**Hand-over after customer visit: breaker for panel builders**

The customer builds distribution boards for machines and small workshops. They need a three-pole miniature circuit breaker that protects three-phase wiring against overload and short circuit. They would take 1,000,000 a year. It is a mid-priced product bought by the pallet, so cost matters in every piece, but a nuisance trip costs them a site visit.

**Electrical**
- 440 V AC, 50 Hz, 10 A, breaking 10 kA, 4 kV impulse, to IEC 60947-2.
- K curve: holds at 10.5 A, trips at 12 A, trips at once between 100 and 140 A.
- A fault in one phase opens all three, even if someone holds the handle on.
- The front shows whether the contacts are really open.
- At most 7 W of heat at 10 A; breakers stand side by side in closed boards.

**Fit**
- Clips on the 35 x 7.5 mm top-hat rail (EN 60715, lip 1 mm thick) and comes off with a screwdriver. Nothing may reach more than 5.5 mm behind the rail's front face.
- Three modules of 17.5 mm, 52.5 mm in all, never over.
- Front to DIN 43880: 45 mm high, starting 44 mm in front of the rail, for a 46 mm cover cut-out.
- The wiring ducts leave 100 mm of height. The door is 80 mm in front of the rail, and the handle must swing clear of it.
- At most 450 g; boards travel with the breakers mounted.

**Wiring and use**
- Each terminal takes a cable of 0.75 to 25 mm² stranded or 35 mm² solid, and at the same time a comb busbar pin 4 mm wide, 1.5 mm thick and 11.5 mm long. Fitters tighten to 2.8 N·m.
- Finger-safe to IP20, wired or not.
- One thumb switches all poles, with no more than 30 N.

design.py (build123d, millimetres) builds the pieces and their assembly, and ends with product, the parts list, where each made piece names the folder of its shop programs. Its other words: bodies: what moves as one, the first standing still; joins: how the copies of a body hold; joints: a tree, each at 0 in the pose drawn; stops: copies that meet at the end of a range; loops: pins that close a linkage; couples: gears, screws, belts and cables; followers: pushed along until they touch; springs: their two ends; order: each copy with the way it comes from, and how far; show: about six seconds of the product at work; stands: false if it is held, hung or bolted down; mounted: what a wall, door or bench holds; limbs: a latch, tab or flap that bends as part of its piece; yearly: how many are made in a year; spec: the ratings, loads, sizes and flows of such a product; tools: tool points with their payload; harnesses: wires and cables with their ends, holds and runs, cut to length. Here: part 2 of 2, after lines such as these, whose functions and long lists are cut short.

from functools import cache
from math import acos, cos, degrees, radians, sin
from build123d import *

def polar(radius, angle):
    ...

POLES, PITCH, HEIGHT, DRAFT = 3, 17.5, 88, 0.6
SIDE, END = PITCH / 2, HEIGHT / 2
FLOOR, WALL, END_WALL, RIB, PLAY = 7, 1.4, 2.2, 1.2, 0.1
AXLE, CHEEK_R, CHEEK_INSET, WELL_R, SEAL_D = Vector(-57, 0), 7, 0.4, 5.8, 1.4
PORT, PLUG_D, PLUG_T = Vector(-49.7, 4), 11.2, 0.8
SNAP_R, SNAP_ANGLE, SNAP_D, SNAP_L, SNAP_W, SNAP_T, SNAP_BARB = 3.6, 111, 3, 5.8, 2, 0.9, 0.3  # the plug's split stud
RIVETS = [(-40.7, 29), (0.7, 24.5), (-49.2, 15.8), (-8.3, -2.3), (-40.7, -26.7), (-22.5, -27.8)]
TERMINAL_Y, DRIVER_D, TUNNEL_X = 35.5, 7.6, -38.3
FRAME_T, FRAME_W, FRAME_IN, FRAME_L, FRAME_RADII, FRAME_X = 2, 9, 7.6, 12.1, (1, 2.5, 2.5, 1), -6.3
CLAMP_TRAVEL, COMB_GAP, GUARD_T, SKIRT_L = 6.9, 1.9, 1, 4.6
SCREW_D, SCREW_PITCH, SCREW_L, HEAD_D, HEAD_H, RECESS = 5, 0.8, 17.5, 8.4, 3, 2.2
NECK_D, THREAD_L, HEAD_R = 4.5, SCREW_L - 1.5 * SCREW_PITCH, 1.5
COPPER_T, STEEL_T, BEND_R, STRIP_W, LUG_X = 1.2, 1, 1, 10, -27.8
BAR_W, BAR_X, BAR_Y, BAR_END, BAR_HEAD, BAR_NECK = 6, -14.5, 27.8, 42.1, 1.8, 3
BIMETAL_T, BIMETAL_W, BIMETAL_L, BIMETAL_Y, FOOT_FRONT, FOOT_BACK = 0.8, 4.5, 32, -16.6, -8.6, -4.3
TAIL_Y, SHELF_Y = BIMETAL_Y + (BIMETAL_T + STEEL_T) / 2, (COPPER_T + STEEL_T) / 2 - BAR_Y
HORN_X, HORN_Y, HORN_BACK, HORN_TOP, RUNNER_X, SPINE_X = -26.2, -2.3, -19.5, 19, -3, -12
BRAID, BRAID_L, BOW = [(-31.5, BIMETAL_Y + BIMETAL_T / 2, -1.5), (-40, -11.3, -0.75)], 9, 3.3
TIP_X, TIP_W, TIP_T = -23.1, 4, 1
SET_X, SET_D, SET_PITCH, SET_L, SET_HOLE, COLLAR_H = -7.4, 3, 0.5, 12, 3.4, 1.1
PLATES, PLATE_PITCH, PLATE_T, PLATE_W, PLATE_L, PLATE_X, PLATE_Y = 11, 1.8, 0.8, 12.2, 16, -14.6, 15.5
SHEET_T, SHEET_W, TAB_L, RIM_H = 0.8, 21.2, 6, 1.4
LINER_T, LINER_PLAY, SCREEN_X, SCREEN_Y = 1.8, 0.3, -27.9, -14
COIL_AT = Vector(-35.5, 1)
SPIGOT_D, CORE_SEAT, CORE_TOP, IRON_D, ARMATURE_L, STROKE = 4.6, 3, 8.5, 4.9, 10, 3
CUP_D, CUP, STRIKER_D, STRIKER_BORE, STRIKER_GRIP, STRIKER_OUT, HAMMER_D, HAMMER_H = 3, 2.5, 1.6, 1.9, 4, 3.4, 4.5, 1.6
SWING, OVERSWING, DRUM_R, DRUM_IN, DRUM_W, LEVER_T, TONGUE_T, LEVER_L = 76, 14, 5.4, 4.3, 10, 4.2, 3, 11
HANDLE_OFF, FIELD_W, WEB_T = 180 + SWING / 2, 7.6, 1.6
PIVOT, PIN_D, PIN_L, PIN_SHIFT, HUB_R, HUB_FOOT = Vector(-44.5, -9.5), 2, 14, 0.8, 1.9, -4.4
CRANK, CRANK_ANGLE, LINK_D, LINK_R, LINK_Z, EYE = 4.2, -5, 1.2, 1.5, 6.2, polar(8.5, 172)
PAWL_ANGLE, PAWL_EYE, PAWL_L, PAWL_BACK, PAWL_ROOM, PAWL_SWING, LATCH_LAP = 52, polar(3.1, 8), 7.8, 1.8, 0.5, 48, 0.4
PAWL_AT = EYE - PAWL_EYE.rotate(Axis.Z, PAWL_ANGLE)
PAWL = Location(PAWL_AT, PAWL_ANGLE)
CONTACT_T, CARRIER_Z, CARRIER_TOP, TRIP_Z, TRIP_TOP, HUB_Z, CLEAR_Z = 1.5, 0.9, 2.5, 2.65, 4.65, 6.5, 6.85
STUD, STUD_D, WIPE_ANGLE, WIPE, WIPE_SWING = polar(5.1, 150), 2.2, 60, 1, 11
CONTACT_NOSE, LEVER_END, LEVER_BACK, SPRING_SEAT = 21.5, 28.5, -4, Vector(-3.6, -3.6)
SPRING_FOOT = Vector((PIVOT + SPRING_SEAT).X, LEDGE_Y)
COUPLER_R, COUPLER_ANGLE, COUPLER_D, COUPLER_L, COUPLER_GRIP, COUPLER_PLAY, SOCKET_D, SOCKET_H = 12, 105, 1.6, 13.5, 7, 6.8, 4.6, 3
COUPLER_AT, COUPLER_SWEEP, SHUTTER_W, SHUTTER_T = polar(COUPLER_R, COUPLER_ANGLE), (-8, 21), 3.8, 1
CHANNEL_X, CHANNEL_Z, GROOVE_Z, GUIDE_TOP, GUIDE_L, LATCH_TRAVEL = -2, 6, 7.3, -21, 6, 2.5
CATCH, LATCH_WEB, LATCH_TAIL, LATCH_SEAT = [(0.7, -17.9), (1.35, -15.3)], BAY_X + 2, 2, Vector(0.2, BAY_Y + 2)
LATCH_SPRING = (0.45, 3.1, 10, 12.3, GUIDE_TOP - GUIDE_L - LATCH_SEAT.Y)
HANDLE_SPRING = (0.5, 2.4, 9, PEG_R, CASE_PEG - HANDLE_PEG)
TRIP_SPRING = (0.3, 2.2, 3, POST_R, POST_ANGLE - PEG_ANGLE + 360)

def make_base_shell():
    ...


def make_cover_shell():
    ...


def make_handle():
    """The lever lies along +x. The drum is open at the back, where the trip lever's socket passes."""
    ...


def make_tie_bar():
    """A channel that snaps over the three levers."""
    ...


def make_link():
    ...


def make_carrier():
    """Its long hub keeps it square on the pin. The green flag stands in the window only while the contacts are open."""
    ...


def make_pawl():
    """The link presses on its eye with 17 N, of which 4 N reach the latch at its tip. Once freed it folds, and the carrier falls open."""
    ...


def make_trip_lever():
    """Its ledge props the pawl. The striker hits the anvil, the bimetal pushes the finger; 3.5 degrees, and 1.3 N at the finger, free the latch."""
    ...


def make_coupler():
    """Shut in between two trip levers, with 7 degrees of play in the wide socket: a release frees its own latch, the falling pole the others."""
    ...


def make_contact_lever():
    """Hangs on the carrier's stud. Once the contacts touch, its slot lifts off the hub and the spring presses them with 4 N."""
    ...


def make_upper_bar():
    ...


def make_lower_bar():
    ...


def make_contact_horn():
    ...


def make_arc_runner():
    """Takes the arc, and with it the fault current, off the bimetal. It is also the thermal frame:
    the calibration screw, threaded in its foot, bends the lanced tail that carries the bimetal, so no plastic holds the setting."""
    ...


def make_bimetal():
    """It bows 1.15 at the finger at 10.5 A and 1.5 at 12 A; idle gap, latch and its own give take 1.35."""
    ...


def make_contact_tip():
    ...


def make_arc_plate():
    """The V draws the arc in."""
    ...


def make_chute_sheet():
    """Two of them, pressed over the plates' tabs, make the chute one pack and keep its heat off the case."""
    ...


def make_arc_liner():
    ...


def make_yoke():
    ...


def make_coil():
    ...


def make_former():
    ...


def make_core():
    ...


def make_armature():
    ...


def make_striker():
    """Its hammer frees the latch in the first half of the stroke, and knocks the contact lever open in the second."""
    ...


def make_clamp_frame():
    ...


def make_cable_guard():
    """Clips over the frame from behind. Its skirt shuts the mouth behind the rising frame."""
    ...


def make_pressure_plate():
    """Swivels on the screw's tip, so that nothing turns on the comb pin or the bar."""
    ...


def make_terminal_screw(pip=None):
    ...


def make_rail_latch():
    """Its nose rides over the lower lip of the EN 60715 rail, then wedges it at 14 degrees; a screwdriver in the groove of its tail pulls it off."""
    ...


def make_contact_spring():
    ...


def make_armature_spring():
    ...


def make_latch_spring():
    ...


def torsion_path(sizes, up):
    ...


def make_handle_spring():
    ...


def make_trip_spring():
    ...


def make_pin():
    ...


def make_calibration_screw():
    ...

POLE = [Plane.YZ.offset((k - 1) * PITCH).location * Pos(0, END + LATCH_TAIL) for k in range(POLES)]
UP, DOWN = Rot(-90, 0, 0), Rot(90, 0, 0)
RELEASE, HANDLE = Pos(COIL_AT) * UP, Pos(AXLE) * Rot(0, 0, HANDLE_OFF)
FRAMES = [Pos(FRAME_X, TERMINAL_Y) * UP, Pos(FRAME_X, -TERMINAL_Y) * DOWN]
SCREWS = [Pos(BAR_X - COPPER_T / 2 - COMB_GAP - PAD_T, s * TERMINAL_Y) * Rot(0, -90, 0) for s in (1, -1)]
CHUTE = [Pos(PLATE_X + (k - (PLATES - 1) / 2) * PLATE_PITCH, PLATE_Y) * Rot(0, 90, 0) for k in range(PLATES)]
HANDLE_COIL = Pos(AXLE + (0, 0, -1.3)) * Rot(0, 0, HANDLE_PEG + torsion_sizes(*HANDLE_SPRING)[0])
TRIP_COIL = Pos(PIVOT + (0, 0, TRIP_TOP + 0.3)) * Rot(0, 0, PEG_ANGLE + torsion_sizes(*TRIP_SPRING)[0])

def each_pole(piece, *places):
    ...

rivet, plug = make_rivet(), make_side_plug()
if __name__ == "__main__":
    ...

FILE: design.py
    assembly = Compound(children=[
        *each_pole(make_base_shell()),  # Base shell
        *each_pole(make_cover_shell()),  # Cover shell
        *[POLE[1] * Pos(at) * rivet for at in RIVETS],  # Rivet
        POLE[0] * Pos(PORT - (0, 0, SIDE)) * Rot(180, 0, -2 * SNAP_ANGLE) * plug,  # Side plug-1
        POLE[2] * Pos(PORT + (0, 0, SIDE)) * plug,  # Side plug-2
        POLE[1] * make_rail_latch(),  # Rail latch-1
        POLE[1] * Pos(LATCH_SEAT) * UP * make_latch_spring(),  # Latch spring-1
        POLE[1] * HANDLE * make_tie_bar(),  # Tie bar-1
        *each_pole(make_handle(), HANDLE),  # Handle
        *each_pole(make_handle_spring(), HANDLE_COIL),  # Handle spring
        *each_pole(make_pin(), Pos(AXLE + (0, 0, -PIN_L / 2)), Pos(PIVOT + (0, 0, PIN_SHIFT - PIN_L / 2))),  # Pin
        *each_pole(make_link(), Pos(AXLE + polar(CRANK, CRANK_ANGLE))),  # Link
        *each_pole(make_pawl(), Pos(PIVOT) * PAWL),  # Pawl
        *each_pole(make_carrier(), Pos(PIVOT)),  # Carrier
        *each_pole(make_trip_lever(), Pos(PIVOT)),  # Trip lever
        *each_pole(make_trip_spring(), TRIP_COIL),  # Trip spring
        *each_pole(make_coupler(), Pos(PIVOT + COUPLER_AT + (0, 0, COUPLER_GRIP - CLEAR_Z)))[1:],  # Coupler
        *each_pole(make_contact_lever(), Pos(PIVOT)),  # Contact lever
        *each_pole(make_contact_spring(), Pos(SPRING_FOOT) * UP),  # Contact spring
        *each_pole(make_contact_horn()),  # Contact horn
        *each_pole(make_contact_tip(), Pos(TIP_X, HORN_Y - COPPER_T / 2) * DOWN),  # Contact tip
        *each_pole(make_yoke(), Pos(COIL_AT)),  # Yoke
        *each_pole(make_coil(), RELEASE * Rot(0, 0, 90)),  # Coil
        *each_pole(make_former(), RELEASE),  # Former
        *each_pole(make_core(), RELEASE),  # Core
        *each_pole(make_armature(), RELEASE * Pos(0, 0, CORE_TOP + STROKE)),  # Armature
        *each_pole(make_striker(), RELEASE * Pos(0, 0, CORE_TOP + STROKE + CUP)),  # Striker
        *each_pole(make_armature_spring(), RELEASE * Pos(0, 0, CORE_TOP - CUP)),  # Armature spring
        *each_pole(make_upper_bar()),  # Upper terminal bar
        *each_pole(make_lower_bar()),  # Lower terminal bar
        *each_pole(make_clamp_frame(), *FRAMES),  # Clamp frame
        *each_pole(make_terminal_screw(), *SCREWS),  # Terminal screw
        *each_pole(make_pressure_plate(), *SCREWS),  # Pressure plate
        *each_pole(make_cable_guard(), *FRAMES),  # Cable guard
        *each_pole(make_bimetal(), Pos(FOOT_BACK - BIMETAL_L / 2, BIMETAL_Y) * UP),  # Bimetal
        *each_pole(make_calibration_screw(), Pos(SET_X, BIMETAL_Y - BIMETAL_T / 2 - SET_L) * DOWN),  # Calibration screw
        *each_pole(make_arc_runner()),  # Arc runner
        *each_pole(make_arc_plate(), *CHUTE),  # Arc plate
        *each_pole(make_chute_sheet(), *[Pos(PLATE_X, PLATE_Y, s * (PLATE_W + SHEET_T) / 2) for s in (-1, 1)]),  # Chute sheet
        *each_pole(make_arc_liner(), *[Pos(0, 0, s * (FLOOR - LINER_T / 2)) for s in (-1, 1)]),  # Arc liner
    ])


def at(n, point):
    """A point of pole n in the product."""
    return list((POLE[n - 1] * Pos(point)).position)


def made(name, material, finish, **more):
    return {name: {"folder": name.lower().replace(" ", "_"), "material": material, "finish": finish, **more}}


def put(way, *copies, travel=25):
    return {"put": list(copies), "from": way, "travel": travel}


def leg_tips(n, path):
    """The two ends of a torsion spring, from the base toward the cover."""
    return sorted(at(n, path @ end) for end in (0, 1))


def slip_on(way, k, n):
    """A terminal passes the bar's T-head turned a quarter, and is then turned upright."""
    half = (CLAMP_TRAVEL - COPPER_T) / 4
    return put(way, f"@terminal {k}") | {"turn": {"at": at(n, (BAR_X + half, 0, half)), "axis": ABOVE, "angle": 90}}


def tripping(release, frees, full, seconds):
    half, down = 32, PAWL_SWING
    poses = [(SWING, 0, (0, 0, 0), 1), (SWING, frees, (0, 0, 0), seconds), (SWING, frees, (0, 0, half), 0.2), (SWING, full, (0, half, down), 0.2),
             (SWING, full, (down,) * POLES, 0.2), (40, 0, (down,) * POLES, 0.3), (15, 0, (25,) * POLES, 0.2), (0, 0, (0, 0, 0), 0.2)]
    return [{"move": {"switch": angle, release: by, **dict(zip(latched, folds))}, "seconds": s} for angle, by, folds, s in poses]


RIGHT, LEFT, BEHIND, BEFORE, ABOVE, BELOW = [1, 0, 0], [-1, 0, 0], [0, 1, 0], [0, -1, 0], [0, 0, 1], [0, 0, -1]
latched, contacts_open = ({f"{joint} {n + 1}": 0 for n in range(POLES)} for joint in ("pawl", "carrier"))
bodies = {"case": [], "handle": ["Tie bar-1"], "rail latch": ["Rail latch-1"]}
joins = [["Side plug-1", "Base shell-1", "snap"], ["Side plug-2", "Cover shell-3", "snap"]]
joins += [["Tie bar-1", f"Handle-{n}", "snap"] for n in (1, 3)]
joins += [[f"Rivet-{k + 1}", shell, "stake"] for k in range(len(RIVETS)) for shell in ("Base shell-1", "Cover shell-3")]
joints = [{"name": "switch", "type": "hinge", "on": "case", "moves": "handle", "at": at(2, AXLE), "axis": LEFT, "range": [0, SWING], "after": latched},
          {"name": "unclip", "type": "slide", "on": "case", "moves": "rail latch", "at": at(2, (0, GUIDE_TOP)), "axis": BELOW, "range": [0, LATCH_TRAVEL]}]
stops = [{"joint": "switch", "at": end, "between": [copy, "Base shell-2"]} for end, copy in ((0, "Contact lever-2"), (SWING, "Handle-2"))]
stops += [{"joint": "unclip", "at": end, "between": ["Rail latch-1", "Base shell-2"]} for end in (0, LATCH_TRAVEL)]
springs = [{"copy": "Latch spring-1", "from": ["case", at(2, LATCH_SEAT)], "to": ["rail latch", at(2, LATCH_SEAT + (0, LATCH_SPRING[-1]))]}]
loops, couples, followers, limbs, harnesses, order = [], [], [], [], [], []

for n in range(POLES, 0, -1):
    link, pawl, carrier, contact, trip, armature, overload = (f"{name} {n}" for name in ("link", "pawl", "carrier", "contact", "trip", "armature", "overload"))
    upper, lower = 2 * n - 1, 2 * n
    plates = [f"Arc plate-{(n - 1) * PLATES + k + 1}" for k in range(PLATES)]
    bodies["handle"].append(f"Handle-{n}")
    bodies |= {link: [f"Link-{n}"], pawl: [f"Pawl-{n}"], carrier: [f"Carrier-{n}"], contact: [f"Contact lever-{n}"],
               trip: [f"Trip lever-{n}"] + [f"Coupler-{n - 1}"] * (n > 1), armature: [f"Armature-{n}", f"Striker-{n}"]}
    joins += [[f"{a}-{n}", f"{b}-{n}", how] for a, b, how in (
        ("Coil", "Upper terminal bar", "solder"), ("Coil", "Contact horn", "weld"), ("Contact tip", "Contact horn", "solder"),
        ("Bimetal", "Arc runner", "solder"), ("Arc runner", "Lower terminal bar", "solder"), ("Core", "Former", "press"), ("Striker", "Armature", "press"))]
    joins += [[plate, f"Chute sheet-{k}", "press"] for plate in plates for k in (upper, lower)]
    joins.append([f"Calibration screw-{n}", f"Arc runner-{n}", "glue"])  # locking lacquer, put on once the trip point is set
    joints += [
        {"name": carrier, "type": "hinge", "on": "case", "moves": carrier, "at": at(n, PIVOT), "axis": RIGHT},
        {"name": link, "type": "hinge", "on": "handle", "moves": link, "at": at(n, AXLE + polar(CRANK, CRANK_ANGLE)), "axis": RIGHT},
        {"name": pawl, "type": "hinge", "on": carrier, "moves": pawl, "at": at(n, PIVOT + PAWL_AT), "axis": LEFT, "range": [0, PAWL_SWING], "after": contacts_open},
        {"name": contact, "type": "hinge", "on": carrier, "moves": contact, "at": at(n, PIVOT + STUD), "axis": LEFT, "range": [0, WIPE_SWING]},
        {"name": trip, "type": "hinge", "on": carrier, "moves": trip, "at": at(n, PIVOT), "axis": LEFT, "range": [0, COUPLER_PLAY]},
        {"name": armature, "type": "slide", "on": "case", "moves": armature, "at": at(n, COIL_AT), "axis": BELOW, "range": [0, STROKE]}]
    loops.append({"between": [link, pawl], "at": at(n, PIVOT + EYE + (0, 0, (TRIP_Z + TRIP_TOP) / 2)), "axis": RIGHT})
    followers += [{"joint": trip, "between": [f"Trip lever-{n}", f"Striker-{n}", overload, f"Pawl-{n}"] + [f"Coupler-{n}"] * (n < POLES), "toward": -1},
                  {"joint": contact, "between": [f"Contact lever-{n}", f"Contact tip-{n}", f"Striker-{n}"], "toward": -1}]
    limbs.append({"name": overload, "of": f"Bimetal-{n}", "box": [[-BIMETAL_L, -BIMETAL_W, -1], [BIMETAL_L / 2 + FOOT_FRONT - FOOT_BACK, BIMETAL_W, 1]],
                  "at": at(n, (FOOT_FRONT, BIMETAL_Y)), "axis": RIGHT, "range": [0, BOW]})
    harnesses.append({
        "name": f"Braid {n}", "after": f"Contact lever-{n}",
        "ends": {"strip": {"on": overload, "by": "weld", "at": at(n, BRAID[0]), "out": [-0.5, -0.7, 0.5]},
                 "lever": {"on": f"Contact lever-{n}", "by": "weld", "at": at(n, BRAID[1]), "out": [-0.65, 0.65, -0.4]}},
        "runs": [["strip", BRAID_L, "lever"]],
        "wires": [[f"L{n}", "strip.1", "lever.1", "1.5 mm2 flex copper", 10]]})  # a bare braid, welded on before the lever goes into the shell
    stops += [{"joint": armature, "at": 0, "between": [f"Armature-{n}", f"Former-{n}"]},
              {"joint": armature, "at": STROKE, "between": [f"Armature-{n}", f"Core-{n}"]}]
    on_case, on_handle = leg_tips(n, HANDLE_COIL * torsion_path(HANDLE_SPRING, up=False))
    on_trip, on_carrier = leg_tips(n, TRIP_COIL * torsion_path(TRIP_SPRING, up=True))
    springs += [
        {"copy": f"Contact spring-{n}", "from": ["case", at(n, SPRING_FOOT)], "to": [contact, at(n, PIVOT + SPRING_SEAT)]},
        {"copy": f"Armature spring-{n}", "from": ["case", at(n, COIL_AT + (0, CORE_TOP - CUP))], "to": [armature, at(n, COIL_AT + (0, CORE_TOP + STROKE + CUP))]},
        {"copy": f"Handle spring-{n}", "from": ["case", on_case], "to": ["handle", on_handle]},
        {"copy": f"Trip spring-{n}", "from": [carrier, on_carrier], "to": [trip, on_trip]}]
    # Screw and frame float: the screw draws the frame against the cable and, by the same force, presses its plate on the comb pin
    for k, y, bar in ((upper, TERMINAL_Y, f"Upper terminal bar-{n}"), (lower, -TERMINAL_Y, f"Lower terminal bar-{n}")):
        comb, screw, clamp, axis_at = f"comb {k}", f"screw {k}", f"clamp {k}", at(n, (BAR_X, y))
        bodies |= {comb: [f"Pressure plate-{k}"], screw: [f"Terminal screw-{k}"], clamp: [f"Clamp frame-{k}", f"Cable guard-{k}"]}
        joins.append([f"Cable guard-{k}", f"Clamp frame-{k}", "snap"])
        shut = 360 * CLAMP_TRAVEL / SCREW_PITCH
        joints += [{"name": comb, "type": "slide", "on": "case", "moves": comb, "at": axis_at, "axis": BEHIND, "range": [0, COMB_GAP], "after": {screw: shut}},
                   {"name": screw, "type": "hinge", "on": comb, "moves": screw, "at": axis_at, "axis": BEHIND, "range": [0, shut]},
                   {"name": clamp, "type": "slide", "on": comb, "moves": clamp, "at": axis_at, "axis": BEFORE, "range": [0, CLAMP_TRAVEL]}]
        couples.append({"follows": clamp, "drive": screw, "ratio": SCREW_PITCH / 360, "between": [f"Clamp frame-{k}", f"Terminal screw-{k}"]})
        stops += [{"joint": comb, "at": 0, "between": [f"Terminal screw-{k}", f"Base shell-{n}"]},
                  {"joint": comb, "at": COMB_GAP, "between": [f"Pressure plate-{k}", bar]}]
        order.append({"group": f"terminal {k}", "steps": [{"put": [f"Clamp frame-{k}"]}, put(ABOVE, f"Pressure plate-{k}"),
                                                          put(BEFORE, f"Terminal screw-{k}"), put(BEHIND, f"Cable guard-{k}")]})
    order += [
        {"group": f"plunger {n}", "steps": [{"put": [f"Armature-{n}"]}, put(BELOW, f"Armature spring-{n}"), put(ABOVE, f"Former-{n}"),
                                            put(BELOW, f"Core-{n}"), put(BELOW, f"Striker-{n}")]},
        {"group": f"magnetic {n}", "steps": [{"put": [f"Contact horn-{n}"]}, put(BELOW, f"Contact tip-{n}"), put(BEFORE, f"Coil-{n}"),
                                             put(ABOVE, f"Upper terminal bar-{n}"), put(BEFORE, f"Yoke-{n}"),
                                             put(ABOVE, f"@plunger {n}", travel=50), slip_on(ABOVE, upper, n)]},
        {"group": f"thermal {n}", "steps": [{"put": [f"Arc runner-{n}"]}, put(BEFORE, f"Bimetal-{n}"), put(BELOW, f"Lower terminal bar-{n}"),
                                            put(BELOW, f"Calibration screw-{n}", travel=30), slip_on(BELOW, lower, n)]},
        {"group": f"chute {n}", "steps": [{"put": [f"Chute sheet-{upper}"]}, put(RIGHT, *plates), put(RIGHT, f"Chute sheet-{lower}")]},
        {"group": f"pole {n}", "steps": [
            {"put": [f"Base shell-{n}"]},
            put(RIGHT, f"Pin-{upper}", f"Pin-{lower}", f"Arc liner-{upper}"),
            *[put(RIGHT, f"@{group} {n}") for group in ("chute", "magnetic", "thermal")],
            *[put(RIGHT, f"{piece}-{n}") for piece in ("Contact lever", "Contact spring", "Carrier", "Trip lever", "Trip spring", "Pawl", "Handle spring", "Handle", "Link")],
            *[put(RIGHT, copy) for copy in ("Rail latch-1", "Latch spring-1") if n == 2],
            put(RIGHT, f"Arc liner-{lower}"), put(RIGHT, f"Cover shell-{n}"), *[put(LEFT, f"Coupler-{n - 1}")] * (n > 1)]}]

order += [{"put": ["@pole 3"]}, put(LEFT, "@pole 2"), put(LEFT, "@pole 1"), put(RIGHT, *[f"Rivet-{k + 1}" for k in range(len(RIVETS))], travel=60),
          put([0, *tuple(polar(1, HANDLE_OFF))[:2]], "Tie bar-1"), put(LEFT, "Side plug-1"), put(RIGHT, "Side plug-2")]

NYLON, GREY, BLACK, IVORY = "PA6-GF30 V0", "#e6e7e5 plastic", "#1c1c1c plastic", "#e8dfc4 plastic"
product = {
    "name": "Three-pole miniature circuit breaker, 10 A, K curve",
    "yearly": 1000000,
    "pieces": {
        **made("Base shell", NYLON, GREY), **made("Cover shell", NYLON, GREY), **made("Side plug", "PA6 V0", GREY),
        **made("Handle", NYLON, BLACK), **made("Tie bar", "PA6 V0", BLACK), **made("Rail latch", NYLON, BLACK),
        **made("Carrier", NYLON, "#2f9e4f plastic"), **made("Pawl", NYLON, IVORY), **made("Trip lever", "PBT-GF30 V0", IVORY), **made("Coupler", NYLON, IVORY),
        **made("Former", NYLON, IVORY), **made("Striker", NYLON, IVORY), **made("Cable guard", "PA6 V0", "#4a4a4a plastic"),
        **made("Rivet", "brass C260", "nickel", set=True),
        **made("Link", "spring steel", "steel"), **made("Handle spring", "spring steel", "steel"), **made("Trip spring", "spring steel", "steel"),
        **made("Contact spring", "spring steel", "steel"), **made("Armature spring", "spring steel", "steel"), **made("Latch spring", "spring steel", "steel"),
        **made("Contact lever", "copper ETP", "silver"), **made("Contact horn", "copper ETP", "copper"), **made("Contact tip", "silver contact AgSnO2", "silver"),
        **made("Upper terminal bar", "copper ETP", "tin"), **made("Lower terminal bar", "copper ETP", "tin"), **made("Coil", "copper ETP", "copper"),
        **made("Yoke", "steel DC01", "zinc steel"), **made("Core", "cold-heading steel C10C", "zinc steel"), **made("Armature", "cold-heading steel C10C", "zinc steel"),
        **made("Clamp frame", "steel DC01", "zinc steel",
               threads=[{"male": False, "d": SCREW_D, "pitch": SCREW_PITCH, "from": [-FRAME_L, 0, 0], "to": [-FRAME_L - 2 * FRAME_T, 0, 0]}]),
        **made("Terminal screw", "cold-heading steel C10C", "zinc steel", set=True,
               threads=[{"male": True, "d": SCREW_D, "pitch": SCREW_PITCH, "from": [0, 0, 0], "to": [0, 0, THREAD_L]}]),
        **made("Pressure plate", "steel DC01", "zinc steel"), **made("Bimetal", "bimetal strip steel", "steel"),
        **made("Arc runner", "steel DC01", "copper", threads=[
            {"male": False, "d": SET_D, "pitch": SET_PITCH, "from": [SET_X, SHELF_Y - STEEL_T / 2, 0], "to": [SET_X, SHELF_Y + STEEL_T / 2 + COLLAR_H, 0]}]),
        **made("Arc plate", "steel DC01", "nickel"), **made("Chute sheet", "vulcanised fibre", "#8a3324 plastic"), **made("Arc liner", "ceramic steatite", "white"),
        "Pin": {"bought": f"ISO2338 {PIN_D}x{PIN_L}"},
        "Calibration screw": {"bought": f"ISO4026 M{SET_D}x{SET_L}"}},
    "bodies": bodies, "joins": joins, "joints": joints, "stops": stops, "loops": loops, "couples": couples,
    "followers": followers, "limbs": limbs, "springs": springs, "harnesses": harnesses, "order": order,
    "show": tripping(f"overload {POLES}", 2.5, BOW, 0.8) + tripping(f"armature {POLES}", 1.2, STROKE, 0.3),
    "stands": False, "mounted": [f"{shell} shell-{n + 1}" for shell in ("Base", "Cover") for n in range(POLES)],
    "spec": {"size": [POLES * PITCH, 73, HEIGHT + LATCH_TAIL], "grams": 380, "volts": 440, "amps": 10, "hz": 50, "ka": 10, "bil_kv": 4, "watts_lost": 6, "ip": "IP20",
             "mates": [["Base shell-2", "DIN foot", at(2, (0, 0)), BEHIND],
                       ["Clamp frame-4", "comb terminal", at(2, (BAR_X - (COPPER_T + COMB_GAP) / 2, -END)), BELOW]],
             "swap": {"pull": BEFORE, "grip": "Base shell-2", "release": "unclip", "live": False, "tools": True}},
}
